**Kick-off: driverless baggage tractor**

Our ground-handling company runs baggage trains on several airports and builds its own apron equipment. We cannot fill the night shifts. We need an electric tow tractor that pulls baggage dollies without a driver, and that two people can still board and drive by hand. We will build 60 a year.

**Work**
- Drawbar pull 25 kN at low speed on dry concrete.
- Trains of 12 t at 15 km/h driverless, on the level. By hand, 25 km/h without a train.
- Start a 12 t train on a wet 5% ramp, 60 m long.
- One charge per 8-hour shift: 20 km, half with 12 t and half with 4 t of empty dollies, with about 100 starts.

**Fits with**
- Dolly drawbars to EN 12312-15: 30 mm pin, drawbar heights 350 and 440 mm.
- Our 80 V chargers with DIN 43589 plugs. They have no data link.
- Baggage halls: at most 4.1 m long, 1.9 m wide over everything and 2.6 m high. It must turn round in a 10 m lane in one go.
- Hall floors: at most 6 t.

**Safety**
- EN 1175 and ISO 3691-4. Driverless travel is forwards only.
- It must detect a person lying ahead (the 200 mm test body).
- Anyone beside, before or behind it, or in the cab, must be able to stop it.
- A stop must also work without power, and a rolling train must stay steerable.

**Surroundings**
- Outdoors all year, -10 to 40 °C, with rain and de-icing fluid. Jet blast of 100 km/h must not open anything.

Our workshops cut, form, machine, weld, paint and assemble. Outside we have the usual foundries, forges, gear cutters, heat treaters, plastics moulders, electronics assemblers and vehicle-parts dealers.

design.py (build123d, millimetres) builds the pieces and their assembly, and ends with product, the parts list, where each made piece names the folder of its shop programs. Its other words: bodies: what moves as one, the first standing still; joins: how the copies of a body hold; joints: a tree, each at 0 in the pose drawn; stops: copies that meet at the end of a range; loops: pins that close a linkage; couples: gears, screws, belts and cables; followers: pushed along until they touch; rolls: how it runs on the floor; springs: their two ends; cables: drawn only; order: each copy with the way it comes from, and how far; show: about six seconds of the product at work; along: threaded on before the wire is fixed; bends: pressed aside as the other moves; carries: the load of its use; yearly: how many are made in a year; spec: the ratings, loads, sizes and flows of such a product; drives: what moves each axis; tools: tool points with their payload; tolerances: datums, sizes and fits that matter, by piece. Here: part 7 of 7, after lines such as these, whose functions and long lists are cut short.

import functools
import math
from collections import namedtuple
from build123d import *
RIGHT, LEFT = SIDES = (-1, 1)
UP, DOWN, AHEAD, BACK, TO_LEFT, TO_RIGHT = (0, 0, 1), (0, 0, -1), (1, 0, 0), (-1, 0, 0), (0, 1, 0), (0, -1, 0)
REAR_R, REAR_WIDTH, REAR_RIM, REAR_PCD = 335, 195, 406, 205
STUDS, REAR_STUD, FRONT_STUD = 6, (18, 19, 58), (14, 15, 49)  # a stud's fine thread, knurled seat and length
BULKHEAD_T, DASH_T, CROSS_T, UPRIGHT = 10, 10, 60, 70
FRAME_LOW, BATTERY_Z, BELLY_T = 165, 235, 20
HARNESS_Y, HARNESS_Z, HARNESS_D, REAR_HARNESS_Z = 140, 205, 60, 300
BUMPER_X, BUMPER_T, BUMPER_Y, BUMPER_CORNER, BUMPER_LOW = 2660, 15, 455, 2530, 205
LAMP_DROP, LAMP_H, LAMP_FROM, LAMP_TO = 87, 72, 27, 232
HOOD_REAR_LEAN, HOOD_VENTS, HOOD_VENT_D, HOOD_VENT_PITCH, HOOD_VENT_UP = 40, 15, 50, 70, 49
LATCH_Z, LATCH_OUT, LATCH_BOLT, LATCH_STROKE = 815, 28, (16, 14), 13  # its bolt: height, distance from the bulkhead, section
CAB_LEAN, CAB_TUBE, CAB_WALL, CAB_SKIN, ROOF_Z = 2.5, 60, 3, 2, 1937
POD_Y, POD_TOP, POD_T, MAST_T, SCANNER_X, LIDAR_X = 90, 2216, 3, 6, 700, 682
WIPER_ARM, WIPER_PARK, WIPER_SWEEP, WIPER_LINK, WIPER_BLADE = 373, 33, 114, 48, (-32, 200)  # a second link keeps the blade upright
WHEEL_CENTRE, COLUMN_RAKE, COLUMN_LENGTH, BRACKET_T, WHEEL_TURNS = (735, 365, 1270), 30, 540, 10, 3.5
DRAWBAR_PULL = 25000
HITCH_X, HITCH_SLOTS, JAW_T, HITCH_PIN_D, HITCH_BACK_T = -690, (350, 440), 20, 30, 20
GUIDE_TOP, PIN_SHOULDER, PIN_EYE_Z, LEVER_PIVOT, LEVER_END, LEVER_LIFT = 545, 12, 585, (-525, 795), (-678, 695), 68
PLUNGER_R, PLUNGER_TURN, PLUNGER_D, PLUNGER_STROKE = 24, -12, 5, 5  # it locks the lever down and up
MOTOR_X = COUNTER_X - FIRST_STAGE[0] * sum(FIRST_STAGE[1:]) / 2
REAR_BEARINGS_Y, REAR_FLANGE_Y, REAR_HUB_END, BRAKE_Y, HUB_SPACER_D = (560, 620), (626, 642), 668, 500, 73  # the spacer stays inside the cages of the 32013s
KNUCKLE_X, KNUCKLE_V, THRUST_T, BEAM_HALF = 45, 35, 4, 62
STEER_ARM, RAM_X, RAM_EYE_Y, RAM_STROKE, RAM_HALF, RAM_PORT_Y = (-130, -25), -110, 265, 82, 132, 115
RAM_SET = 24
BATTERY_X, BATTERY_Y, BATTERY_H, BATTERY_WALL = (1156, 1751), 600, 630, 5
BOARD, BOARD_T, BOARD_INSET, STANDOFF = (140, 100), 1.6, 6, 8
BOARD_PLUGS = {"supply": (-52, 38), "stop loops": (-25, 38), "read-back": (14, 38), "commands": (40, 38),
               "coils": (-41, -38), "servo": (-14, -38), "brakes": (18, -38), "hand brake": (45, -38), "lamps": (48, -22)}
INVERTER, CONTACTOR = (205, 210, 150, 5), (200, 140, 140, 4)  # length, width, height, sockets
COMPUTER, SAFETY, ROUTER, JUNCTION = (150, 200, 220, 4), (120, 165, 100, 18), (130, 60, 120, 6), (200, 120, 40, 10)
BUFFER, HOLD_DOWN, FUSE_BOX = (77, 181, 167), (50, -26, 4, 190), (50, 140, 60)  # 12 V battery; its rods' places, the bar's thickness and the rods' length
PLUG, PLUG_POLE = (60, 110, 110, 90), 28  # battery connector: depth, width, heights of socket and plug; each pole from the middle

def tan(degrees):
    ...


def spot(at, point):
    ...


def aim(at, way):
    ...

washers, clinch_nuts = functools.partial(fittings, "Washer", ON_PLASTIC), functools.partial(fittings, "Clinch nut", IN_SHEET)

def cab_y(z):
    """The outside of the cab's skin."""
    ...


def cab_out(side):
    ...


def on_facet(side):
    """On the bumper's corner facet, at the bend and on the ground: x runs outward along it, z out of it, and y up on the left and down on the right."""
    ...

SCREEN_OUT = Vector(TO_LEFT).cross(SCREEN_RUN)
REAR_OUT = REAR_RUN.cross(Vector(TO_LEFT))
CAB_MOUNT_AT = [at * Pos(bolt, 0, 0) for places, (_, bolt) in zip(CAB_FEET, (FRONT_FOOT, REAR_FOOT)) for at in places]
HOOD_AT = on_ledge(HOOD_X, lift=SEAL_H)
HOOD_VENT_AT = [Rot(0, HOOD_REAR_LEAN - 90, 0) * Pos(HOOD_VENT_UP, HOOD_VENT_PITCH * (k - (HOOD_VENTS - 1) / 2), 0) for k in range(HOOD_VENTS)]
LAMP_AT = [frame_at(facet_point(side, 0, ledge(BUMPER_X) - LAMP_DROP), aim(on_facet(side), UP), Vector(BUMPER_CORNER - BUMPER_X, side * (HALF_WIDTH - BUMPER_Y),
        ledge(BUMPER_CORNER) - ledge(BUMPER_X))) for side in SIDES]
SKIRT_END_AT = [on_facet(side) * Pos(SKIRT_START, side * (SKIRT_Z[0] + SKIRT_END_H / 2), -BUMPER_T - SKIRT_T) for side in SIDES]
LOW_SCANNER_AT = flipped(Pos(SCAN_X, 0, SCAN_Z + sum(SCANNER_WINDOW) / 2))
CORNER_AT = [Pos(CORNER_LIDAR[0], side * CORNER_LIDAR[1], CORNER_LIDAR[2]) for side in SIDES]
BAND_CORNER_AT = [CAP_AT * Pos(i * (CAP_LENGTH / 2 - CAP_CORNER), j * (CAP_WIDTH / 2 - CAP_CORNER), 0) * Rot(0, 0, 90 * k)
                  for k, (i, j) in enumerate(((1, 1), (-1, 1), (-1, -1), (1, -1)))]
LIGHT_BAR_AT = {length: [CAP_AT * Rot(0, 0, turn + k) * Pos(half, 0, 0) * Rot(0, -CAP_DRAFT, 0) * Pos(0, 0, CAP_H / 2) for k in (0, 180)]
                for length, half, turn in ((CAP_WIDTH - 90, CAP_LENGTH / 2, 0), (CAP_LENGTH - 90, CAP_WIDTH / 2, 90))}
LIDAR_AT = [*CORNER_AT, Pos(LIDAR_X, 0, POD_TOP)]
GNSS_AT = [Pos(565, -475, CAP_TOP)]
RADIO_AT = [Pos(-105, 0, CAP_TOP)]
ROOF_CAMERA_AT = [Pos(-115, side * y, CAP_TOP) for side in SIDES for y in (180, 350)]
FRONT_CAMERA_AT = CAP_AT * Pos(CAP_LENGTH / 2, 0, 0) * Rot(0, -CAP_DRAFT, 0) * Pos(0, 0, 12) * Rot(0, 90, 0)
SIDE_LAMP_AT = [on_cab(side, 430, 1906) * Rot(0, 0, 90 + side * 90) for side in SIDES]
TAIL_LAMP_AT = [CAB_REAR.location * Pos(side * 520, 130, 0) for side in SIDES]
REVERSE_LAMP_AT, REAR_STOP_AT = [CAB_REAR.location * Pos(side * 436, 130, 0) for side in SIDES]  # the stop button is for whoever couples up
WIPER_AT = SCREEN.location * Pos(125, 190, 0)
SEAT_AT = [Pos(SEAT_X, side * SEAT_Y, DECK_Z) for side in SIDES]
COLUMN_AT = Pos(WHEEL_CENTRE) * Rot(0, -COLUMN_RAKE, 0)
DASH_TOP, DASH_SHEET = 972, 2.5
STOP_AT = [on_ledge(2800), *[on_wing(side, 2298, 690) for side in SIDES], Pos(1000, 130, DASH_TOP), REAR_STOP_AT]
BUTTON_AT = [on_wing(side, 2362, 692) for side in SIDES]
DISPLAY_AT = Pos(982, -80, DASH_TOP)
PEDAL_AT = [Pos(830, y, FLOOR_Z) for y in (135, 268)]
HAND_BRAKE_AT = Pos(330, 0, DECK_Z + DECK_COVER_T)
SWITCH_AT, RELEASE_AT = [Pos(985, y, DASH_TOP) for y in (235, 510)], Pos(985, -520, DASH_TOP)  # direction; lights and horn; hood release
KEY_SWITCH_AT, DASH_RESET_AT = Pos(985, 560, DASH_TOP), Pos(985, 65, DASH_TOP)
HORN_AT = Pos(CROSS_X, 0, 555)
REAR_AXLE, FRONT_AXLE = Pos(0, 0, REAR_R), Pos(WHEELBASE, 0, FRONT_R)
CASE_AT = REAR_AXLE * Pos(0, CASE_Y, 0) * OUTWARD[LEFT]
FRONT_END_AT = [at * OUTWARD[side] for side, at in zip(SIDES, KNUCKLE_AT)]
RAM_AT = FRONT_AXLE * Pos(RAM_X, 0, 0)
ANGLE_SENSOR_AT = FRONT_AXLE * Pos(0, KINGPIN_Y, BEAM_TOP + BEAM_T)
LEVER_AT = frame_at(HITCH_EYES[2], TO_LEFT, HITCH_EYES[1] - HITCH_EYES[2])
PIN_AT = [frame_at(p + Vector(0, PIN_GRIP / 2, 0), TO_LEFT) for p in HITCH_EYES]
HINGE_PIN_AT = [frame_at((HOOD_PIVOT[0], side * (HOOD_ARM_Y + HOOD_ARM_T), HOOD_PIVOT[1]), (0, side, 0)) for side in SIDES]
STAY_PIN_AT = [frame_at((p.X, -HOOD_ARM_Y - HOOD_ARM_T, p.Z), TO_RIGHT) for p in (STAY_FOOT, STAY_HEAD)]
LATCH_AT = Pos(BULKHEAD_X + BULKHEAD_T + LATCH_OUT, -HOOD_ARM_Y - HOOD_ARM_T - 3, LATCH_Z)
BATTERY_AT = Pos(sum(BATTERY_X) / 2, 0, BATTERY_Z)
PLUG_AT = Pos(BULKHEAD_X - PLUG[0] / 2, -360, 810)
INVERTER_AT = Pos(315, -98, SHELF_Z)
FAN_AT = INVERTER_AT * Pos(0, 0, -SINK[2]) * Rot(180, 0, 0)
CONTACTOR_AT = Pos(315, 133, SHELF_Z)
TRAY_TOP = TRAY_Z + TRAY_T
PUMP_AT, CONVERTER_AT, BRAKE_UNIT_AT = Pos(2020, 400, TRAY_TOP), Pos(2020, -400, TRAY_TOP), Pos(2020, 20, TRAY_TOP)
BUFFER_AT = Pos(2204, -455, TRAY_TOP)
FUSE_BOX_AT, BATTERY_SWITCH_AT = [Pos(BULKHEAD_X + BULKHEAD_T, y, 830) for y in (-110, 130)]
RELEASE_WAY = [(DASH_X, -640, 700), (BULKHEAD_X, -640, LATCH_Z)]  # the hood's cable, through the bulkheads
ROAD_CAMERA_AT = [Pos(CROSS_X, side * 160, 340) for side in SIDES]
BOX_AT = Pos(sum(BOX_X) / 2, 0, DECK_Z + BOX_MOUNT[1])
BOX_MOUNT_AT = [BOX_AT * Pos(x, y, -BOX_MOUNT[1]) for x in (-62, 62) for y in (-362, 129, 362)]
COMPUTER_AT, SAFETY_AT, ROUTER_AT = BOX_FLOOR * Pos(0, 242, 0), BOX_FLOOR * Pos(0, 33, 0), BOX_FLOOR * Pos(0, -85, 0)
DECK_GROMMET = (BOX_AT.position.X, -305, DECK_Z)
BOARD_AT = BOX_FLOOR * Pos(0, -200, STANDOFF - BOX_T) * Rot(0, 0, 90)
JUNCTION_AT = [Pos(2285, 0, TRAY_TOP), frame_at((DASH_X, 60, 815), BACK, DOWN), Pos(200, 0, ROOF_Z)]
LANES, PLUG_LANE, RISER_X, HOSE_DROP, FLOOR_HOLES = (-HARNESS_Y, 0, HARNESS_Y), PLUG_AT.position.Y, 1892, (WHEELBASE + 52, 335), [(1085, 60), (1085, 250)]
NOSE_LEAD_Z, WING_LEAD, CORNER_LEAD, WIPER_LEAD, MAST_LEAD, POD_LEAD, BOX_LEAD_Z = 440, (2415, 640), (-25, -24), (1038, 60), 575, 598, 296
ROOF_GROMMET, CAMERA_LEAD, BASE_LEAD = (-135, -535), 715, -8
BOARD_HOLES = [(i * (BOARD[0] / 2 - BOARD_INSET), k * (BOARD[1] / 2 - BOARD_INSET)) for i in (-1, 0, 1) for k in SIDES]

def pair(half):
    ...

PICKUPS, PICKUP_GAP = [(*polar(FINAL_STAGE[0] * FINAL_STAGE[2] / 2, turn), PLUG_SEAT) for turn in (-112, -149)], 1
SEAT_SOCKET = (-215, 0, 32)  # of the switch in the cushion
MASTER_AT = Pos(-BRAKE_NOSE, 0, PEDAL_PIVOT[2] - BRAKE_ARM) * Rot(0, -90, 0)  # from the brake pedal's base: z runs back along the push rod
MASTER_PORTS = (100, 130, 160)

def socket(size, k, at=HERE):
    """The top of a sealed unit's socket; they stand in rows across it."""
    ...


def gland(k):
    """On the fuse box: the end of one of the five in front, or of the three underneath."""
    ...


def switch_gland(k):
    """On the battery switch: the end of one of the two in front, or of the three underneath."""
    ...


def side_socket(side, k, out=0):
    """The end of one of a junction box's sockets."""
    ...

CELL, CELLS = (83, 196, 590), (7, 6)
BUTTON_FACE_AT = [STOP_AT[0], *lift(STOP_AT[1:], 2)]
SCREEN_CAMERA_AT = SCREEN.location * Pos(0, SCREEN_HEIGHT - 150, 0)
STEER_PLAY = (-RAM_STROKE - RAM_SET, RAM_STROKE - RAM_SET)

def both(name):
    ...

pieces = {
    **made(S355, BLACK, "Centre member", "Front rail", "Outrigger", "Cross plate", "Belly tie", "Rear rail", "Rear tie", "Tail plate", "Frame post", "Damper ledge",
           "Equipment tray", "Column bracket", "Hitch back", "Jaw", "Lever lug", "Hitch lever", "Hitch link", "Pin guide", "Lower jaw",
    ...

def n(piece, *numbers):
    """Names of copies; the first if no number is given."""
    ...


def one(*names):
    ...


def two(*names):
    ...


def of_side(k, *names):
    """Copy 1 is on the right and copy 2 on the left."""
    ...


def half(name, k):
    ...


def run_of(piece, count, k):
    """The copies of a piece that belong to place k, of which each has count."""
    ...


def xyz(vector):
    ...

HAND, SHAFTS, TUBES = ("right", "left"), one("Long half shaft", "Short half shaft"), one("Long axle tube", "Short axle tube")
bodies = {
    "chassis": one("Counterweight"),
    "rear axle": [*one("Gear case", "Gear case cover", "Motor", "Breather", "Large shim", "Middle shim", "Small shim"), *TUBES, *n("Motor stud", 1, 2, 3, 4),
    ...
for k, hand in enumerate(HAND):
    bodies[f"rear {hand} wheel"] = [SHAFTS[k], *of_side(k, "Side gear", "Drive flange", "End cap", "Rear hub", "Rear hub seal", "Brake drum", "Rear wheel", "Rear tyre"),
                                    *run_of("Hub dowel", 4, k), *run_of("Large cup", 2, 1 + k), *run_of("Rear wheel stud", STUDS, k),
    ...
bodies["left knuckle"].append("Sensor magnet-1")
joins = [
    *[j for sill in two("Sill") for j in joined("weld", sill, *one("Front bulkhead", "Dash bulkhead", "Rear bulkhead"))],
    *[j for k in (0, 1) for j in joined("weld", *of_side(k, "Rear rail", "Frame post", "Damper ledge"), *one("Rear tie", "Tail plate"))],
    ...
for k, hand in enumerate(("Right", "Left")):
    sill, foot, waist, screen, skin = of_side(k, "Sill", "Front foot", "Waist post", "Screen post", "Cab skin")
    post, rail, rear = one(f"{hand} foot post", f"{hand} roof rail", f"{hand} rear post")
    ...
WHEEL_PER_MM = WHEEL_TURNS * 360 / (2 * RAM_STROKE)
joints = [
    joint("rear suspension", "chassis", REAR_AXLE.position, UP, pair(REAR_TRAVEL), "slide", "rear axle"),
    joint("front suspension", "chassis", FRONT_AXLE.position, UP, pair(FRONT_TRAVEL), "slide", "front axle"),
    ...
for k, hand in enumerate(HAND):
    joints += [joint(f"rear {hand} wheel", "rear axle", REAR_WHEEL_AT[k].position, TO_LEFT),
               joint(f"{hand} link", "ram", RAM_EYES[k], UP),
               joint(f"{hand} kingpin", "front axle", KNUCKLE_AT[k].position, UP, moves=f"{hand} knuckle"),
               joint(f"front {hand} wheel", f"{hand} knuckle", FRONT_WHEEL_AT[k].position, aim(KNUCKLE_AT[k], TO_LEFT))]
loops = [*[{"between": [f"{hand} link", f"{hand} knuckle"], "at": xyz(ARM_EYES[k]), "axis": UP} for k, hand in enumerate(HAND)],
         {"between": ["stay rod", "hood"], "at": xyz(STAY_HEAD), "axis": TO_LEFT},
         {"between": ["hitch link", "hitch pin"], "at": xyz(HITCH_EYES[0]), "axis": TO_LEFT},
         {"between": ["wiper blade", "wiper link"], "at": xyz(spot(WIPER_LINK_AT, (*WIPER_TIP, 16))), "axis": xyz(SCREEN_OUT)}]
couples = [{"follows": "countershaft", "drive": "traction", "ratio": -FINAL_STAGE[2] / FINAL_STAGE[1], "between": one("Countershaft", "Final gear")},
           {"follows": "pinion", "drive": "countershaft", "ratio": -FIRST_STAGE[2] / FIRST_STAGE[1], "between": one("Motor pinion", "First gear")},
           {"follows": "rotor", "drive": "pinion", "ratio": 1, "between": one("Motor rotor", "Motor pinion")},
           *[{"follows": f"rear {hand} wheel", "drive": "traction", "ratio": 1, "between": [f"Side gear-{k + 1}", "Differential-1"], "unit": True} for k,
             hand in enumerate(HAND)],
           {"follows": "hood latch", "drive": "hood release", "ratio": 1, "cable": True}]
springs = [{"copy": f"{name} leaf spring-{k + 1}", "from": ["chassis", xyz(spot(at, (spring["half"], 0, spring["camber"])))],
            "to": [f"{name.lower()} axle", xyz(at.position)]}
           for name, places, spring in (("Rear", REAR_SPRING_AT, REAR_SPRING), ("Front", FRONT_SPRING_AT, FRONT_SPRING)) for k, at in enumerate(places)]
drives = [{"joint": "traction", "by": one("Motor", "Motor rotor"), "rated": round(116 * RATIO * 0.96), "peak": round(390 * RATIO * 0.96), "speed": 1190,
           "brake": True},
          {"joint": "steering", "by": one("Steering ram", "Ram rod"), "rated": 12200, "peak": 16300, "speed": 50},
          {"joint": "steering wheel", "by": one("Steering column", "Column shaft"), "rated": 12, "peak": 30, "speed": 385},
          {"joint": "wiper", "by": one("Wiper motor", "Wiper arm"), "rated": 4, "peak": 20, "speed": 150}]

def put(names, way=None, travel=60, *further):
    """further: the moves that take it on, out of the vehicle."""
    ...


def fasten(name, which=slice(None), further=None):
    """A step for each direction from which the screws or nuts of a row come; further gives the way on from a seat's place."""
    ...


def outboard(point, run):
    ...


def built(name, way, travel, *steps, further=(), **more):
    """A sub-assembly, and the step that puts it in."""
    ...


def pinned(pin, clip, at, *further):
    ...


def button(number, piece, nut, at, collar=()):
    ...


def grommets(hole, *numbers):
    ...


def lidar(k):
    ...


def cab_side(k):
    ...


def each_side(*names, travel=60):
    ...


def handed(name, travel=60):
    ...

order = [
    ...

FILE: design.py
    *built("bumper", AHEAD, 200, put("Bumper-1"),
           *[s for k, at in enumerate(LAMP_AT) for s in (put([f"Lamp body-{k + 1}", f"Turn lens-{k + 1}", *n("Head lens", 1 + 2 * k, 2 + 2 * k)], aim(at, DOWN),
                   40), *fasten("lamps", half("lamps", k)))],
           *[put(f"{piece}-1", aim(on_facet(side), way), 40) for name, way in (("skirt", DOWN), ("skirt plate", UP)) for piece, side in zip(both(name), SIDES)],
           *fasten("skirts"), *[put(f"Skirt end-{k + 1}", aim(at, DOWN), 40) for k, at in enumerate(SKIRT_END_AT)], *fasten("skirt ends"),
           *built("scanner niche", AHEAD, 60, put("Recess liner-1"), put("Safety scanner-1", UP), *fasten("nose scanner")), *fasten("liner"),
           *built("low scanner", BACK, 60, put("Scanner bracket-1"), put("Safety scanner-2", DOWN, 100), *fasten("low scanner")), *fasten("scanner bracket"),
           *built("cross plate", BACK, 60, put("Cross plate-1"), put([*two("Road camera"), "Horn-1"], BACK), *fasten("road cameras"), *fasten("horn"))),
    *fasten("rails front"),
    put(n("Hood lug", 1, 2, 3), UP), *fasten("hood lugs"),
    *[s for k in (0, 1) for end, nut, out in (("Rear", "Rear wheel nut", (0, SIDES[k], 0)), ("Front", "Wheel nut", aim(FRONT_END_AT[k], UP)))
      for s in (put(of_side(k, f"{end} wheel", f"{end} tyre"), out, 250), put(run_of(nut, STUDS, k), out))],
    *built("hitch", BACK, 60, put("Hitch back-1"), put(["Lower jaw-1", *two("Jaw")], BACK), put("Pin guide-1", UP), put(two("Lever lug"), UP),
           put("Lever stop-1", UP, 100)), *fasten("hitch"), put("Hitch pin-1", UP, 300),
    *built("release lever", BACK, 100, put("Hitch lever-1"), put("Lever handle-1", aim(LEVER_AT, TO_LEFT))), *each_side("Hitch link"),
    *[s for j, at in enumerate(PIN_AT) for s in pinned(f"Link pin-{j + 1}", f"Large clip-{j + 1}", at)],
    put(one("Plunger body", "Plunger pin"), TO_LEFT),
    *fasten("steps"), put(one("Pedal base", "Pedal"), UP), put(one("Brake pedal base", "Brake pedal"), UP), *fasten("pedals"),
    *each_side("Battery hatch"), *fasten("hatch right"), *fasten("hatch left"),

    *built("column", BACK, 60, put("Column bracket-1"), put(one("Steering column", "Column shaft"), aim(COLUMN_AT, UP)),
           put("Steering unit-1", aim(COLUMN_AT, DOWN)), *fasten("column")), *fasten("column bracket"),
    *built("dash", BACK, 25, put("Dash-1"), put(clinch_nuts("dash"), BACK, 20, (0, 0, -200)), *grommets(20, 1), put("Display-1", UP), *fasten("display"),
           *button(4, "Stop button", 6, STOP_AT[3], n("Stop collar", 3)), *[s for k, at in enumerate(SWITCH_AT) for s in button(1 + k, "Lever switch", 7 + k, at)],
           *button(1, "Key switch", 10, KEY_SWITCH_AT), *button(3, "Reset button", 11, DASH_RESET_AT),
           put(one("Release guide", "Release handle"), UP), put("Button nut-9", DOWN, 50), further=[(0, 0, 250)]), *fasten("dash"),
    put("Column cover-1", aim(COLUMN_AT, UP), 400), *fasten("column cover"), put("Steering wheel-1", aim(COLUMN_AT, UP)), *fasten("steering wheel"),
    *built("battery", UP, 900, put("Battery tray-1"), put("Battery wall-1", BACK), put("Battery wall-2", AHEAD), put(two("Battery lug"), AHEAD),
           put("Battery-1", UP, 650)), *fasten("battery"), put("Battery plug-1", UP, 100),
    put(one("Latch body", "Latch bolt"), UP, 120), *fasten("latch", further=lambda p: [(0, -100, 0), (0, 0, 200)]), put(one("Stay tube", "Stay rod"), UP, 200),
    *pinned("Stay pin-1", "Small clip-3", STAY_PIN_AT[0]),
    *built("hood", UP, 250, put("Hood-1"), put("Hood seal-1", aim(HOOD_AT, DOWN)), put(one(*both("hood arm")), aim(HOOD_AT, DOWN)), *fasten("hood"),
           put(run_of("Hood vent", HOOD_VENTS, 0), aim(HOOD_AT * HOOD_VENT_AT[0], UP), 20), aside={"Latch bolt-1": [0, -LATCH_STROKE, 0]}),
    *[s for k in (0, 1) for s in pinned(f"Hinge pin-{k + 1}", f"Small clip-{k + 1}", HINGE_PIN_AT[k])], *pinned("Stay pin-2", "Small clip-4", STAY_PIN_AT[1],
            (0, -100, 0), (50, 0, 0), (0, 0, -800)),
    *built("nose", aim(HOOD_AT, AHEAD), 250, put("Nose-1"), put(one("Grille", "Slot backing"), BACK, 200),
           *[s for k in (0, 1) for s in built(f"nose rib {k + 1}", BACK, 200, put(f"Nose rib-{k + 1}"), *fasten("nose nuts", half("nose nuts", k)))],
           put("Nose top-1", UP), *button(1, "Stop button", 1, STOP_AT[0])),
    *fasten("nose", further=lambda p: [(-150, 0, 0), (0, 0, -700)]),
    put(run_of("Box mount", len(BOX_MOUNT_AT), 0), UP), *built("control box", UP, 60, put("Control box-1"),
            put(clinch_nuts("box lid"), DOWN, 20), *grommets(36, 1, 2), *grommets(48, 1), put("Control box back-1", BACK),
            put(n("Standoff", *range(1, len(BOARD_HOLES) + 1)), DOWN, 20), put("Interface board-1", UP), *fasten("board"),
            put(one("Computer", "Safety controller", "Router"), UP), *fasten("box units")),
    *fasten("box"), put("Control box lid-1", UP, 400), *fasten("box lid"),
    *built("deck cover", UP, 60, put("Deck cover-1"), *fasten("hand brake nuts"), put(one("Hand brake base", "Hand brake lever"), UP), *fasten("hand brake")),
    *fasten("deck cover"),
    *[s for k, side in enumerate(SIDES) for s in built(f"{HAND[k]} seat", UP, 60, put(f"Seat-{k + 1}"), put(f"Belt retractor-{k + 1}", (0, side, 0)),
            put(f"Belt buckle-{k + 1}", (0, -side, 0)), *fasten("belts", half("belts", k)))], *fasten("seats"),
    *[s for k in (0, 1) for s in built(f"{HAND[k]} hip rail", UP, 60, put(f"Hip rail foot-{k + 1}"), put(f"Hip rail-{k + 1}", UP))], *fasten("hip rails"),
    put(run_of("Cab cushion", 4, 0), UP), put(run_of("Pad sleeve", 4, 0), UP),
    *built("cab", UP, 1200, *cab_side(0), put([*two("Roof bow"), "Cowl rail-1"], TO_LEFT), *built("left cab side", TO_LEFT, 60, *cab_side(1)),
           put("Screen frame-1", AHEAD), put("Rear panel-1", BACK), put("Roof-1", UP), *grommets(20, 2), *grommets(48, 2),
           put([*n("Cap post", 1, 2, 3, 4, 5, 6), "Junction box-3"], UP), *fasten("roof junction"),
           put("Windscreen-1", SCREEN_OUT), put("Screen camera-1", -SCREEN_OUT), put("Rear window-1", REAR_OUT),
           put("Wiper motor-1", -SCREEN_OUT), *fasten("wiper"), put(one("Wiper arm", "Wiper link", "Wiper blade"), SCREEN_OUT),
           put([*two("Tail lamp"), "Reversing lamp-1"], REAR_OUT), *fasten("tail lamps"), *button(5, "Stop button", 12, REAR_STOP_AT, n("Stop collar", 4)),
           *handed("mirror"), *fasten("mirrors", further=lambda p: [outboard(p, -120), (0, 0, -900)]),
           *[put(names, cab_out(SIDES[k])) for k in (0, 1) for names in (n("Rivet nut", 1 + 2 * k, 2 + 2 * k), of_side(k, "Side lamp base", "Side lamp"))],
           *fasten("side lamps"),
           *built("sensor deck", UP, 150, put("Roof cap-1"), put("Mast-1", UP), *fasten("mast"), put(one("Roof scanner base", "Roof scanner"), UP),
                  *fasten("roof scanner"),
                  put([*one("Satellite antenna", "Radio antenna"), *n("Roof camera", 1, 2, 3, 4)], UP), *fasten("gnss"), *fasten("radio"),
                  *fasten("roof cameras"), put("Front camera-1", aim(FRONT_CAMERA_AT, UP)), *fasten("front camera"),
                  *[put(f"Band corner-{k + 1}", aim(at * Rot(0, 0, 45), AHEAD)) for k, at in enumerate(BAND_CORNER_AT)],
                  *[put(f"{name}-{k + 1}", aim(at, AHEAD)) for name, places in zip(("Long light bar", "Short light bar"), LIGHT_BAR_AT.values()) for k,
                    at in enumerate(places)]), *fasten("cap top"), *fasten("mast posts"),
           *built("pod", UP, 200, put("Sensor pod-1"), *lidar(2), *fasten("roof lidar")), *fasten("pod right"),
           *fasten("pod left")),
    put(run_of("Cab cushion", 4, 1), UP, 30),
    *[put(f"Mount washer-{k + 1}", UP, 5, *[(60, 0, 0)] * (k > 1), outboard(at.position, 200)) for k, at in enumerate(CAB_MOUNT_AT)],
    *fasten("cab front"), *fasten("cab rear", further=lambda p: [outboard(p, 200)]),
]

# ---------------------------------------------------------------- cables and hoses
ORANGE, JACKET = "#e8641b plastic", "black rubber"
POWER, FEED, LEAD, THIN, HOSE = 20, 12, 6, 4, 14  # 120 mm2; two cores of 10 mm2, or a trunk; device leads; light leads and coax; steering hose


def cable(d, *corners, finish=JACKET):
    """Through corners (x, y, z), bent at three diameters and a bit; a body's name before corners puts them on that body."""
    body, points = "chassis", []
    for corner in corners:
        if isinstance(corner, str):
            body = corner
        else:
            points.append((body, Vector(corner)))
    runs = [(b - a).normalized() for (_, a), (_, b) in zip(points, points[1:])]
    through = [(*points[0], runs[0])]
    for (body, point), before, after in zip(points[1:], runs, runs[1:]):
        tangent = 3.1 * d * tan(before.get_angle(after) / 2)
        through += [(body, point - before * tangent, before), (body, point + after * tangent, after)] if tangent > 1 else [(body, point, after)]
    return {"d": d, "finish": finish, "through": [[body, [round(v, 1) for v in point], xyz(way)] for body, point, way in (*through, (*points[-1], runs[-1]))]}


def shifted(corners, *by):
    return [Vector(corner) + Vector(by) for corner in corners]


def rising(point, z):
    """From a socket straight up."""
    return point, (point.X, point.Y, z)


def branch(box, side, k, out=25):
    """From a junction box's socket straight out."""
    return [spot(JUNCTION_AT[box], side_socket(side, k, run)) for run in (0, out)]


def into(at, point, way, run=25):
    """Up to a device from the way that its socket looks."""
    return spot(at, Vector(point) + Vector(way) * run), spot(at, point)


def board_plug(name, z):
    return rising(spot(BOARD_AT, (*BOARD_PLUGS[name], BOARD_T + 12)), z)


def duct(y, lift=0):
    """From the rear bulkhead forward, under floor and battery."""
    return [(390, y, REAR_HARNESS_Z + lift), (560, y, REAR_HARNESS_Z + lift), (800, y, HARNESS_Z + lift), (RISER_X, y, HARNESS_Z + lift)]


def down_from_box(x, y, lift):
    """From inside the control box through the deck, and round the inverter to the right-hand lane."""
    return [*shifted([(*DECK_GROMMET[:2], 1040), (*DECK_GROMMET[:2], 690 + lift)], x, y, 0), (-30, -232 + y, 690 + lift), (300 + x, -232 + y, 690 + lift),
            (300 + x, -232 + y, REAR_HARNESS_Z + lift)]


def to_front(x, y, lift):
    """From the control box along the right-hand lane, to the foot of its riser."""
    return [*down_from_box(x, y, lift), *duct(y - HARNESS_Y, lift)]


def from_fuse_box(k, run):
    return into(FUSE_BOX_AT, gland(k), AHEAD if k < 5 else DOWN, run)[::-1]


def from_battery_switch(k, run):
    return into(BATTERY_SWITCH_AT, switch_gland(k), AHEAD if k < 2 else DOWN, run)[::-1]


def in_box(size, k, at, z):
    """Down into a socket of a unit in the control box."""
    return rising(socket(size, k, at), z)[::-1]


SHELF_LOOP, PLUG_LOOP, BAY_Z, CELL_TOP = 750, 965, TRAY_TOP + side_socket(LEFT, 0)[2], BATTERY_Z + BATTERY_WALL + CELL[2] - 8
PLUG_X, FUSE_Z = PLUG_AT.position.X, FUSE_BOX_AT.position.Z
OUTLETS = [spot(BATTERY_AT, (k * 3 * CELL[0], -2.5 * CELL[1], CELL_TOP - BATTERY_Z)) for k in SIDES]

traction_cables = [
    *[cable(POWER, *rising(outlet, PLUG_LOOP), *via, *rising(spot(PLUG_AT, (0, y, PLUG[3])), PLUG_LOOP)[::-1], finish=ORANGE)
      for outlet, y, via in ((OUTLETS[0], PLUG_POLE, [(1450, PLUG_LANE + PLUG_POLE, PLUG_LOOP)]), (OUTLETS[1], -PLUG_POLE, []))],
    *[cable(POWER, spot(PLUG_AT, (0, k * PLUG_POLE, -PLUG[2])), (PLUG_X, PLUG_LANE + 12 * k, HARNESS_Z), (1090, PLUG_LANE + 12 * k, HARNESS_Z),
            (930, PLUG_LANE, z), (620, HARNESS_Y, z), (375, HARNESS_Y, z), (riser, 275, z), (riser, 275, SHELF_LOOP),
            *rising(socket(CONTACTOR, j, CONTACTOR_AT), SHELF_LOOP)[::-1], finish=ORANGE)
      for k, riser, j in ((1, 270, 3), (-1, 245, 2)) for z in [REAR_HARNESS_Z + 12 * k]],
    *[cable(POWER, a, (a.X + bow, a.Y, SHELF_LOOP), (b.X + bow, b.Y, SHELF_LOOP), b, finish=ORANGE) for k, bow in enumerate(pair(12)) for a,
      b in [(socket(CONTACTOR, k, CONTACTOR_AT), socket(INVERTER, 3 + k, INVERTER_AT))]],
    *[cable(POWER, "rear axle", *[(x, end.Y, z) for x, z in ((MOTOR_X, REAR_R + 140), (MOTOR_X, 540), (-140, 540), (-140, 235), (110, 235))], "chassis",
            *[(x, end.Y, z) for x, z in ((190, 370), (90, 520), (160, SHELF_LOOP))],
            *rising(end, SHELF_LOOP)[::-1], finish=ORANGE) for end in [socket(INVERTER, k, INVERTER_AT) for k in range(3)]],
    cable(LEAD, "rear axle", *[(x, -215, z) for x, z in ((MOTOR_X, REAR_R + 113), (MOTOR_X, 540), (-140, 540), (-140, 235), (110, 235))], "chassis",
          (190, -215, 370), (110, -215, 500), (240, -228, 600), (240, -203, 600)),
    cable(FEED, (325, 203, 590), (325, 242, 590), (325, 242, 390), (325, 10, 390), (325, 10, REAR_HARNESS_Z + 10), *duct(10, 10)[1:], (RISER_X, 10, 440),
          (RISER_X, 122, 560), (RISER_X, 122, TRAY_TOP + 71), *into(PUMP_AT, (0, -160, 71), TO_RIGHT, 70), finish=ORANGE),
    cable(FEED, (305, 203, 555), (305, 242, 555), (305, 242, 390), (305, -10, 390), (305, -10, REAR_HARNESS_Z + 10), *duct(-10, 10)[1:], (RISER_X, -10, 440),
          (RISER_X - 12, -128, 560), (RISER_X - 12, -128, TRAY_TOP + 47), *into(CONVERTER_AT, (-95, 60, 47), BACK, 45), finish=ORANGE),
]

feeds = [
    *[cable(FEED, spot(CONVERTER_AT, (x, 120, 37)), (end.X, end.Y, TRAY_TOP + 37), end, start)
      for k, x in enumerate((-72, -50)) for start, end in [from_fuse_box(k, 43 + 22 * k)]],
    cable(FEED, *from_fuse_box(4, 42), *from_battery_switch(0, 42)[::-1]),
    cable(FEED, *from_battery_switch(1, 135), (2040, -20, 858), (2040, -270, 858), *into(BUFFER_AT, (0, BUFFER[1] / 2 - 4, BUFFER[2] + 8), TO_LEFT, 68)),
    cable(THIN, *from_battery_switch(2, 20), (1912, 70, 778), (1912, -200, 778), (1895, -300, 760), *into(CONVERTER_AT, (-95, 20, 47), BACK, 30)),
    cable(THIN, *rising(socket(SAFETY, 11, SAFETY_AT), 1040), *to_front(-16, -8, -22), (RISER_X + 6, -8 - HARNESS_Y, 760), *from_battery_switch(3, 30)[::-1]),
    cable(THIN, *into(KEY_SWITCH_AT, (10, 0, -30), AHEAD, 80)[::-1], (1075, 200, 942), (1075, 200, 700), (1088, 80, 600), (1088, 80, 330),
          (1050, -20 - HARNESS_Y, HARNESS_Z), (RISER_X, -20 - HARNESS_Y, HARNESS_Z), (RISER_X + 4, -20 - HARNESS_Y, 750), *from_battery_switch(4, 40)[::-1]),
    cable(FEED, *from_fuse_box(3, 185), *into(BRAKE_UNIT_AT, (70, -40, 52), TO_RIGHT, 64)),
    cable(FEED, *from_fuse_box(2, 240), *into(JUNCTION_AT[0], (-60, 0, JUNCTION[2]), UP, FUSE_Z - TRAY_TOP - JUNCTION[2])),
    cable(FEED, *rising(socket(SAFETY, 0, SAFETY_AT), 1040), *to_front(-9, -9, 9), *from_fuse_box(5, 200)[::-1]),
    cable(FEED, *from_fuse_box(6, 200), (RISER_X - 14, 9 - HARNESS_Y, HARNESS_Z + 12), (1070, 9 - HARNESS_Y, HARNESS_Z + 12), (1070, FLOOR_HOLES[0][1], 330),
          (1070, FLOOR_HOLES[0][1], 720), *into(COLUMN_AT, (55, -180, 45 - COLUMN_LENGTH), TO_RIGHT, 60)),
]

ROOF_RISERS = [(FEED, socket(ROUTER, 0, ROUTER_AT), 13, 4), (FEED, socket(SAFETY, 3, SAFETY_AT), 0, -5), (THIN, socket(ROUTER, 4, ROUTER_AT), 4, 8),
               (THIN, socket(ROUTER, 5, ROUTER_AT), -4, 6)]
ROOF_ENDS = [*[into(JUNCTION_AT[2], (x, 0, JUNCTION[2]), UP, 43) for x in (-32, -45)], *[into(at, (BASE_LEAD, 0, 0), DOWN, 30) for at in GNSS_AT + RADIO_AT]]
trunks = [
    cable(LEAD, *rising(socket(SAFETY, 1, SAFETY_AT), 1040), *to_front(9, 9, -9), (RISER_X + 22, 9 - HARNESS_Y, 790), (1960, -70, 850),
          *into(JUNCTION_AT[0], (-30, 0, JUNCTION[2]), UP, 110)),
    cable(LEAD, *rising(socket(ROUTER, 2, ROUTER_AT), 1040), *to_front(15, 0, -18), (RISER_X + 26, -HARNESS_Y, 790), (1965, -80, 857),
          *into(JUNCTION_AT[0], (0, 0, JUNCTION[2]), UP, 110)),
    cable(FEED, *rising(socket(SAFETY, 2, SAFETY_AT), 1040), *down_from_box(9, -9, 24), (390, -HARNESS_Y, REAR_HARNESS_Z + 24),
          (560, -HARNESS_Y, REAR_HARNESS_Z + 24), (700, -HARNESS_Y, 400), (1105, FLOOR_HOLES[0][1], 400),
          *into(JUNCTION_AT[1], (JUNCTION[0] / 2, 0, 30), AHEAD, 60)),
    *[cable(d, *rising(start, z), (x + 13, -330, z), (x + 13, -575, z), (x, ROOF_GROMMET[1] - 8, 1890), (x, ROOF_GROMMET[1], 2020), (x, -440, 2020),
            (x, -330, 2020), *end)
      for (d, start, ahead, up), end in zip(ROOF_RISERS, ROOF_ENDS) for x, z in [(ROOF_GROMMET[0] + ahead, BOX_AT.position.Z + BOX_LEAD_Z + up)]],
    cable(LEAD, *board_plug("coils", 1040), *down_from_box(-9, 9, -24)[:3], (190, -223, 666), (190, 115, 620), (215, 115, 620)),
    cable(LEAD, *board_plug("servo", 1040), *to_front(0, 15, -16), (RISER_X - 12, 15 - HARNESS_Y, 700), *from_fuse_box(7, 40)[::-1]),
    cable(LEAD, *board_plug("brakes", 1040), *to_front(0, -15, -12), (RISER_X + 14, -15 - HARNESS_Y, 765), *into(BRAKE_UNIT_AT, (-75, -55, 82), TO_RIGHT, 40)),
    cable(LEAD, *board_plug("coils", 1030), *down_from_box(-15, 0, -34)[:3], (190, -232, 656), (190, -232, 420), (285, -200, 420),
          *into(FAN_AT, (-30, 52, 19), TO_LEFT)),
    cable(LEAD, *rising(socket(COMPUTER, 0, COMPUTER_AT), 1108), (DECK_GROMMET[0], DECK_GROMMET[1], 1108), (DECK_GROMMET[0], DECK_GROMMET[1], 640),
          (0, -228, 630), (265, -228, 630), (265, -203, 630)),
    cable(LEAD, *rising(socket(COMPUTER, 1, COMPUTER_AT), 1116), *in_box(ROUTER, 1, ROUTER_AT, 1116)),
    *[cable(LEAD, *rising(socket(COMPUTER, k, COMPUTER_AT), z), *in_box(SAFETY, j, SAFETY_AT, z)) for k, j, z in ((2, 6, 1124), (3, 7, 1132))],
    cable(LEAD, *rising(socket(SAFETY, 4, SAFETY_AT), 1010), *in_box(ROUTER, 3, ROUTER_AT, 1010)),
    *[cable(LEAD, *board_plug(name, z), *in_box(SAFETY, k, SAFETY_AT, z))
      for name, k, z in (("supply", 5, 1020), ("stop loops", 8, 1000), ("read-back", 9, 1010), ("commands", 10, 1020))],
    cable(LEAD, *rising(socket(SAFETY, 12, SAFETY_AT), 1040), *to_front(-8, 16, 0), (RISER_X + 18, 16 - HARNESS_Y, 790), (1955, -60, 872), (2100, -40, 872),
          *into(JUNCTION_AT[0], (30, 0, JUNCTION[2]), UP, 120)),
    *[cable(THIN, "rear axle", end, (end.X, 295, end.Z), (end.X, 295, 545), (end.X, 200, 545), "chassis", (end.X + 110, 80, 600), (end.X + 110, -60, 600),
            (x, y, 605), (x, y, 1050), *in_box(SAFETY, 13 + k, SAFETY_AT, 1050))
      for k, p in enumerate(PICKUPS) for end, x, y in [(spot(CASE_AT * Pos(p), (0, 0, 24)), DECK_GROMMET[0] + 8 + 8 * k, DECK_GROMMET[1] + 17 - 8 * k)]],
    *[cable(THIN, *rising(socket(SAFETY, 15 + k, SAFETY_AT), z), (-122, 370, z), (-122, 452, z), (12, 452, 862), *into(at, SEAT_SOCKET, BACK, 103))
      for k, at in enumerate(SEAT_AT) for z in [1140 + 6 * k]],
]

front_leads = [
    cable(LEAD, *branch(0, RIGHT, 0), *into(BRAKE_UNIT_AT, (50, -38, 40), TO_RIGHT, 62)),
    cable(LEAD, *branch(0, RIGHT, 1, 190), (2170, -262, BAY_Z), *into(LATCH_AT, (16, -48, 0), AHEAD, 120)),
    cable(LEAD, *branch(0, LEFT, 0, 100), *into(PUMP_AT, (60, -110, 55), AHEAD, 60)),
    cable(LEAD, *branch(0, LEFT, 1), (HOSE_DROP[0] + 6, HOSE_DROP[1], BAY_Z), (HOSE_DROP[0] + 6, HOSE_DROP[1], 560), (2345, 335, 500),
          "front axle", (2300, 345, 395), (2260, 410, 395), *into(ANGLE_SENSOR_AT, (26, 0, 15), AHEAD, 24)),
    cable(LEAD, *branch(0, LEFT, 9, 20), (2440, 92, BAY_Z), (2465, 30, BAY_Z), *into(LOW_SCANNER_AT, (-60, -20, 40), BACK, 53)),
    cable(LEAD, *branch(0, LEFT, 8, 30), (2425, 102, BAY_Z), (2450, 8, BAY_Z), (2450, 8, NOSE_LEAD_Z), (2711, 8, NOSE_LEAD_Z)),
    cable(LEAD, *branch(0, RIGHT, 8, 30), (2425, -102, BAY_Z), (2450, -8, BAY_Z), (2450, -8, NOSE_LEAD_Z), (2680, -8, NOSE_LEAD_Z), (2680, -8, 540),
          *into(STOP_AT[0], (0, 0, -48), DOWN, 45)),
    cable(LEAD, *branch(0, RIGHT, 9, 20), (2490, -92, BAY_Z), *into(HORN_AT, (-42, -20, 0), BACK, 40)),
]
for k, side in enumerate(SIDES):
    wing, lamp = (WING_LEAD[0], side * WING_LEAD[1]), (LAMP_FROM + LAMP_TO) / 2
    front_leads += [
        *[cable(LEAD, *branch(0, side, j, 250), (at.position.X, side * 570, BAY_Z), *into(at, (0, 0, -48), DOWN, 16)) for j,
          at in ((2, BUTTON_FACE_AT[1 + k]), (3, BUTTON_AT[k]))],
        cable(LEAD, *branch(0, side, 4, 300), (wing[0] - 4, wing[1], BAY_Z + 10), (wing[0] - 3, wing[1], 795),
              *into(CORNER_AT[k], (CORNER_LEAD[0], side * CORNER_LEAD[1], 0), DOWN, 22)),
        cable(LEAD, *branch(0, side, 5, 280), (wing[0] + 4, wing[1], BAY_Z), (wing[0] + 4, wing[1], 815), (2439, side * 661, 815)),
        cable(LEAD, *branch(0, side, 7, 260), (2440, side * 440, BAY_Z), *into(LAMP_AT[k], (lamp, 0, -BUMPER_T - 24), DOWN, 50)),
        cable(LEAD, *branch(0, side, 6, 52), *into(ROAD_CAMERA_AT[k], (-40, 0, 45), UP, BAY_Z - 385)),
    ]

cab_leads = [
    cable(LEAD, *branch(1, LEFT, 0, 68), *into(DISPLAY_AT, (0, 0, 0), DOWN, 70)),
    cable(LEAD, *branch(1, LEFT, 1), (1038, -37, 890), (*WIPER_LEAD, 910), (*WIPER_LEAD, 1130), *into(WIPER_AT, (-40, -45, -35), TO_RIGHT)),
    cable(LEAD, *branch(1, RIGHT, 0), (1050, 157, 895), *into(BUTTON_FACE_AT[3], (0, 0, -48), DOWN, 30)),
    cable(LEAD, *branch(1, RIGHT, 4), (1060, 157, 830), *into(COLUMN_AT, (40, -180, 60 - COLUMN_LENGTH), TO_RIGHT)),
    cable(LEAD, *branch(1, RIGHT, 3), (1068, 190, 932), *into(KEY_SWITCH_AT, (10, 0, -40), AHEAD, 73)),
    cable(LEAD, *branch(1, LEFT, 2), (1020, -37, 870), *into(DASH_RESET_AT, (0, 0, -48), DOWN, 50)),
    *[cable(LEAD, *branch(1, RIGHT, 1 + k), (1060, 190, 932), *into(at, (10, 0, -40), AHEAD, 65)) for k, at in enumerate(SWITCH_AT)],
    *[cable(LEAD, *branch(1, RIGHT, 8 - k), (1122, 157, 540 + 10 * k), (1030, at.position.Y, 530), *into(at, (44, 0, 6), UP, 24)) for k,
      at in enumerate(PEDAL_AT)],
    cable(LEAD, *board_plug("hand brake", 1140), (-110, 370, 1140), (-110, 440, 1140), (0, 440, 850), (0, 0, 860), *into(HAND_BRAKE_AT, (-50, 0, 5), UP)),
    *[cable(LEAD, *board_plug("lamps", 1155), (x, side * 370, 1155), (x, side * 430, 1155), *into(at, (0, 0, 0), DOWN, 60))
      for side, x, at in zip((LEFT, RIGHT, LEFT), (-108, -108, -116), (*TAIL_LAMP_AT, REVERSE_LAMP_AT))],
    cable(LEAD, *rising(socket(SAFETY, 17, SAFETY_AT), 1138), (-109, -370, 1138), (-109, -420, 1138), *into(BUTTON_FACE_AT[4], (0, 0, -48), DOWN)),
    cable(LEAD, "hood release", spot(RELEASE_AT, (0, 0, -40)), "chassis", spot(RELEASE_AT, (0, 0, RELEASE_WAY[0][2] - DASH_TOP)),
          *shifted(RELEASE_WAY[:1], -40, 70, 0), *shifted(RELEASE_WAY[:1], -30, 0, 0), *shifted(RELEASE_WAY[:1], 60, 0, 0), *shifted(RELEASE_WAY[1:], -60, 0, 0),
          *shifted(RELEASE_WAY[1:], BULKHEAD_T + LATCH_OUT, 0, 0), spot(LATCH_AT, (0, -72, 0)),
          "hood latch", spot(LATCH_AT, (0, -30, 0))),
]

EAVES_Z = ROOF_Z + 6
roof_leads = [
    *[cable(LEAD, *branch(2, side, j, 60), *into(at, (BASE_LEAD, 0, 0), DOWN, 60)) for side, j, at in zip((RIGHT, RIGHT, LEFT, LEFT), (1, 2, 1, 2), ROOF_CAMERA_AT)],
    cable(LEAD, *branch(2, LEFT, 8, 32), (MAST_LEAD, 5, 1975), (MAST_LEAD, 5, 2110), (SCANNER_X - 82, 5, 2110)),
    cable(LEAD, *branch(2, RIGHT, 8, 32), (MAST_LEAD, -5, 1975), (MAST_LEAD, -5, 2120), (POD_LEAD, 0, 2170), (POD_LEAD, 0, POD_TOP + 12),
          spot(LIDAR_AT[2], (-51.5, 0, 12))),
    cable(LEAD, *branch(2, RIGHT, 7, 48), (CAMERA_LEAD, 0, 1975), *into(SCREEN_CAMERA_AT, (0, 20, -60), DOWN, 74)),
    cable(THIN, *branch(2, LEFT, 9, 20), (560, 100, 1962), (700, 100, 1962), *into(FRONT_CAMERA_AT, (0, 0, 0), DOWN, 32)),
    *[cable(THIN, *branch(2, side, 5), (at.position.X, side * 540, EAVES_Z), (at.position.X, side * (cab_y(EAVES_Z) + 50), EAVES_Z)) for side,
      at in zip(SIDES, SIDE_LAMP_AT)],
    *[cable(THIN, *branch(2, side, j, 100), *[spot(at, (x, 140, z)) for x, z in ((-60, -54), (4, -57), (4, -27))]) for side, j,
      at in zip((LEFT, RIGHT, LEFT, RIGHT), (7, 0, 4, 4), sum(LIGHT_BAR_AT.values(), []))],
]


def from_steering_unit(j, k):
    port, (x, y) = spot(COLUMN_AT, (18 * j, -38, -COLUMN_LENGTH - 70 + 25 * k)), FLOOR_HOLES[1]
    return [port, (port.X, y + 8 * k, port.Z), (x + 8 * j, y + 8 * k, 600), (x + 8 * j, y + 8 * k, 430), (970 - 8 * j, HARNESS_Y + 8 * k, 330),
            (970 - 8 * j, HARNESS_Y + 8 * k, HARNESS_Z - 8 * j), (RISER_X + 8 * j + 6, HARNESS_Y + 8 * k, HARNESS_Z - 8 * j)]


hoses = [
    *[cable(HOSE, *from_steering_unit(-1, k), (RISER_X - 2, HARNESS_Y + 8 * k + 4, TRAY_TOP + 74 - 25 * k), *into(PUMP_AT, (-66, 0, 74 - 25 * k), BACK, 64))
      for k in SIDES],
    *[cable(HOSE, *from_steering_unit(1, side), (RISER_X + 30, HARNESS_Y + 8 * side, 400), (2010, 68 + side * 68, 520), "front axle",
            *into(RAM_AT, (0, side * RAM_PORT_Y, 48), UP, 90)) for side in SIDES],
    *[cable(LEAD, *into(PEDAL_AT[1] * MASTER_AT, (-24, 0, port), BACK, 40)[::-1], (820, y, 330), (880, y, z), (RISER_X - 20, y, z), (RISER_X - 20, y, 705 + 16 * k),
            *into(BRAKE_UNIT_AT, end, TO_LEFT, 30))
      for k, (port, end) in enumerate(zip(MASTER_PORTS, ((-75, 55, 22), (-75, 55, 38), (-65, 40, 110))))
      for y, z in [(HARNESS_Y + 8 * (k - 1), HARNESS_Z + 22)]],
]
# Each front brake hose is clipped last beside its outrigger, and hangs from there in a loop before the beam: 530 of hose or more, for 420 at full lock and droop.
for k, side in enumerate(SIDES):
    hoses += [
        cable(LEAD, *into(BRAKE_UNIT_AT, (-20, side * 55, 32), (0, side, 0), 40)[::-1], (2165, side * 115, TRAY_TOP + 32),
              *[(HOSE_DROP[0] - 6, side * HOSE_DROP[1], z) for z in (TRAY_TOP + 32, 570)],
              "front axle", *[(x, side * y, z) for x, y, z in ((HOSE_DROP[0] - 6, HOSE_DROP[1], 500), (2335, 322, 420), (2335, 322, 250), (2325, 365, 250))],
              f"{HAND[k]} knuckle", *into(FRONT_END_AT[k], (135, 0, KNUCKLE_V), DOWN)),
        *[cable(LEAD, *into(BRAKE_UNIT_AT, (-90, 10 * side, 40 + 12 * j), BACK, 25 + 8 * j)[::-1], (RISER_X + 13 - 8 * j, -HARNESS_Y + 20 + 3 * side, 715),
                (RISER_X + 13 - 8 * j, -HARNESS_Y + 20 + 3 * side, 590), (RISER_X + 20, lane, 440),
                (RISER_X + 20, lane, HARNESS_Z - 10), *duct(lane, -10)[2::-1], (232 - 8 * j, lane, 400), (232 - 8 * j, side * 445, 420),
                (150, side * 445, 490 + 10 * j),
                "rear axle", *into(REAR_AXLE, (30 - 50 * j, side * BRAKE_Y, 100), (0, -side, 0), 45)) for j in (0, 1) for lane in [side * (4 + 8 * j)]],
    ]

# Supply rails: both float, and the frame carries no current (EN 1175). The pull on the dash opens the hood without power; the battery's plug is then
# pulled by hand, to isolate it or to charge it.
#   80 V: battery, 500 Ah, through its 500 A fuse link and the 640 A plug to the contactor box; 120 mm2, 400 A at rated power and 900 A for 10 s. From there
#     by both main contactors to the inverter, by its own contactor and 10 mm2 to the steering pump (32 A), and by 10 mm2 to the converter (14 A once enabled).
#     The precharge resistor lies across the second main contactor, which closes 1.5 s after the first, when the inverter's capacitors are full.
#   12 V: each half of the converter (42 A) and, through the battery switch, the 20 Ah buffer battery have their own 10 mm2 to the fuse box. The steady load
#     is 45 A; the battery gives the peaks, and keeps brakes and controllers alive without the converter. From the fuse box, each by 10 mm2 on studs: brake
#     actuator and steering servo (25 A, fused at 60), front junction box (15 A) and safety controller (30 A), which feeds computer, router, interface board,
#     cab and roof junction boxes.
#   On and off: the key switch, fed from the battery's side, closes the battery switch, which enables the converter. The safety controller holds it until the
#     tractor stands and the computer has shut down, after the key is turned off or the 80 V plug pulled; under 11.8 V for a minute it opens by itself. Only
#     a new turn of the key closes it again, so nothing draws on either battery while the tractor is parked or charged.
# Drivers and inputs
#   Traction motor: three phases and the sensor bearing's lead to the inverter, under the axle and through a slack loop; the computer commands the inverter by CAN.
#   Inverter fan: interface board, with the first main contactor.
#   Wiper, pedals, direction and light switches, the key's mode contacts, display, the dash's buttons and the steering servo's signals: cab junction box.
#     The servo turns the steering unit, which meters the pump's oil to the ram.
#   Horn, hood switch, angle sensor, head lamps, corner sensors, safety scanners, road cameras, the front buttons and the signals of pump and brake actuator:
#     front junction box. The scanners' safety outputs go on from there to the safety controller by a lead of their own.
#   Seat switches, the rear stop button and the two speed pickups on the final gear: safety controller, each by its own lead.
#   Brakes: the pedal's master cylinder works calipers and drums through the actuator, also without power; the actuator adds the computer's pressure, and holds
#     the spring-applied parking brakes off for as long as both its dump valves are fed.
#   Roof sensors and cameras, windscreen camera, flashers and light bars: roof junction box. Front and roof boxes have Ethernet, and both antennas coax, to the router.
#   Tail, stop and reversing lamps: interface board.
# Stops. The safety controller holds three force-guided relays on the interface board, and reads their break contacts back before each start. The first two
# each feed one main contactor and, through a contact of the hand brake lever, one dump valve: either cuts the drive and lets the spring brakes on. The third
# feeds the pump's contactor and the servo's relay, and falls only when both pickups have shown standstill for a second: a train is steered as long as it rolls.
#   Emergency stop: only the five stop buttons lie in its two loops. It drops the first two relays at once, the actuator adds the front brakes, and it stays
#     until a reset button on the dash or a wing is pressed.
#   Protective stop, in automatic: a field of either scanner has motor and service brakes stop the tractor; the relays fall only if the pickups show that it
#     slows too little or creeps. It drives on by itself, after the horn, when the fields have been clear for 2 s (ISO 3691-4).
#   In manual the fields only warn. Travel needs the driver's seat switch: when it opens, the tractor is stopped and the first two relays fall, until the driver
#     sits again with the direction lever in neutral (EN 1175). The mode changes only at standstill, and automatic starts only after a reset button.
cables = [*traction_cables, *feeds, *trunks, *front_leads, *cab_leads, *roof_leads, *hoses]

product = {
    "name": "Driverless baggage tractor", "yearly": 60, "pieces": pieces, "bodies": bodies, "joins": joins, "joints": joints, "loops": loops,
    "couples": couples, "springs": springs,
    "stops": [{"joint": "hitch lever", "at": LEVER_LIFT, "between": one("Hitch lever", "Lever stop")}],
    "followers": [{"joint": "push rod", "between": one("Push rod", "Brake pedal"), "toward": -1}],
    "bends": [[f"{end} bump stop-{k + 1}", axle] for k in (0, 1) for end, axle in (("Front", "Beam top-1"), ("Rear", TUBES[k]))],
    "drives": drives, "cables": cables, "order": order,
    "rolls": {"along": AHEAD, "wheels": [[f"{end} {hand} wheel", f"{end.title()} tyre-{k + 1}"] for end in ("rear", "front") for k, hand in enumerate(HAND)],
              "driven_by": "rear right wheel"},
    "show": [{"move": {"plunger": PLUNGER_STROKE}, "seconds": 0.2}, {"move": {"hitch lever": LEVER_LIFT}, "seconds": 0.6},
             {"move": {"hitch lever": 0}, "seconds": 0.5}, {"move": {"plunger": 0}, "seconds": 0.2},
             {"move": {"steering": -RAM_SET, "steering wheel": -RAM_SET * WHEEL_PER_MM}, "seconds": 0.6},
             {"move": {"traction": 240, "wiper": WIPER_SWEEP}, "seconds": 1.8},
             {"move": {"steering": STEER_PLAY[0], "steering wheel": round(STEER_PLAY[0] * WHEEL_PER_MM), "wiper": 0}, "seconds": 1.2},
             {"move": {"steering": 0, "steering wheel": 0}, "seconds": 1.2}],
    "tools": [{"on": "Lower jaw-1", "at": [HITCH_X, 0, HITCH_SLOTS[0]], "payload_kg": 100}],  # the weight of a dolly's drawbar
    "carries": [{"on": [seat], "newtons": 1000} for seat in two("Seat")],
    # The four dowels of a drive flange share its torque: their holes are reamed through flange and hub while these are bolted together, and the pair is marked.
    "tolerances": {"together": [["Rear hub", "Drive flange"]]},
    "spec": {"size": [3660, 1760, 2290], "grams": 5300000, "volts": 80,
             "loads": [{"on": "Hitch pin-1", "newtons": DRAWBAR_PULL, "way": BACK, "at": [HITCH_X, 0, HITCH_SLOTS[0]]}]},
}
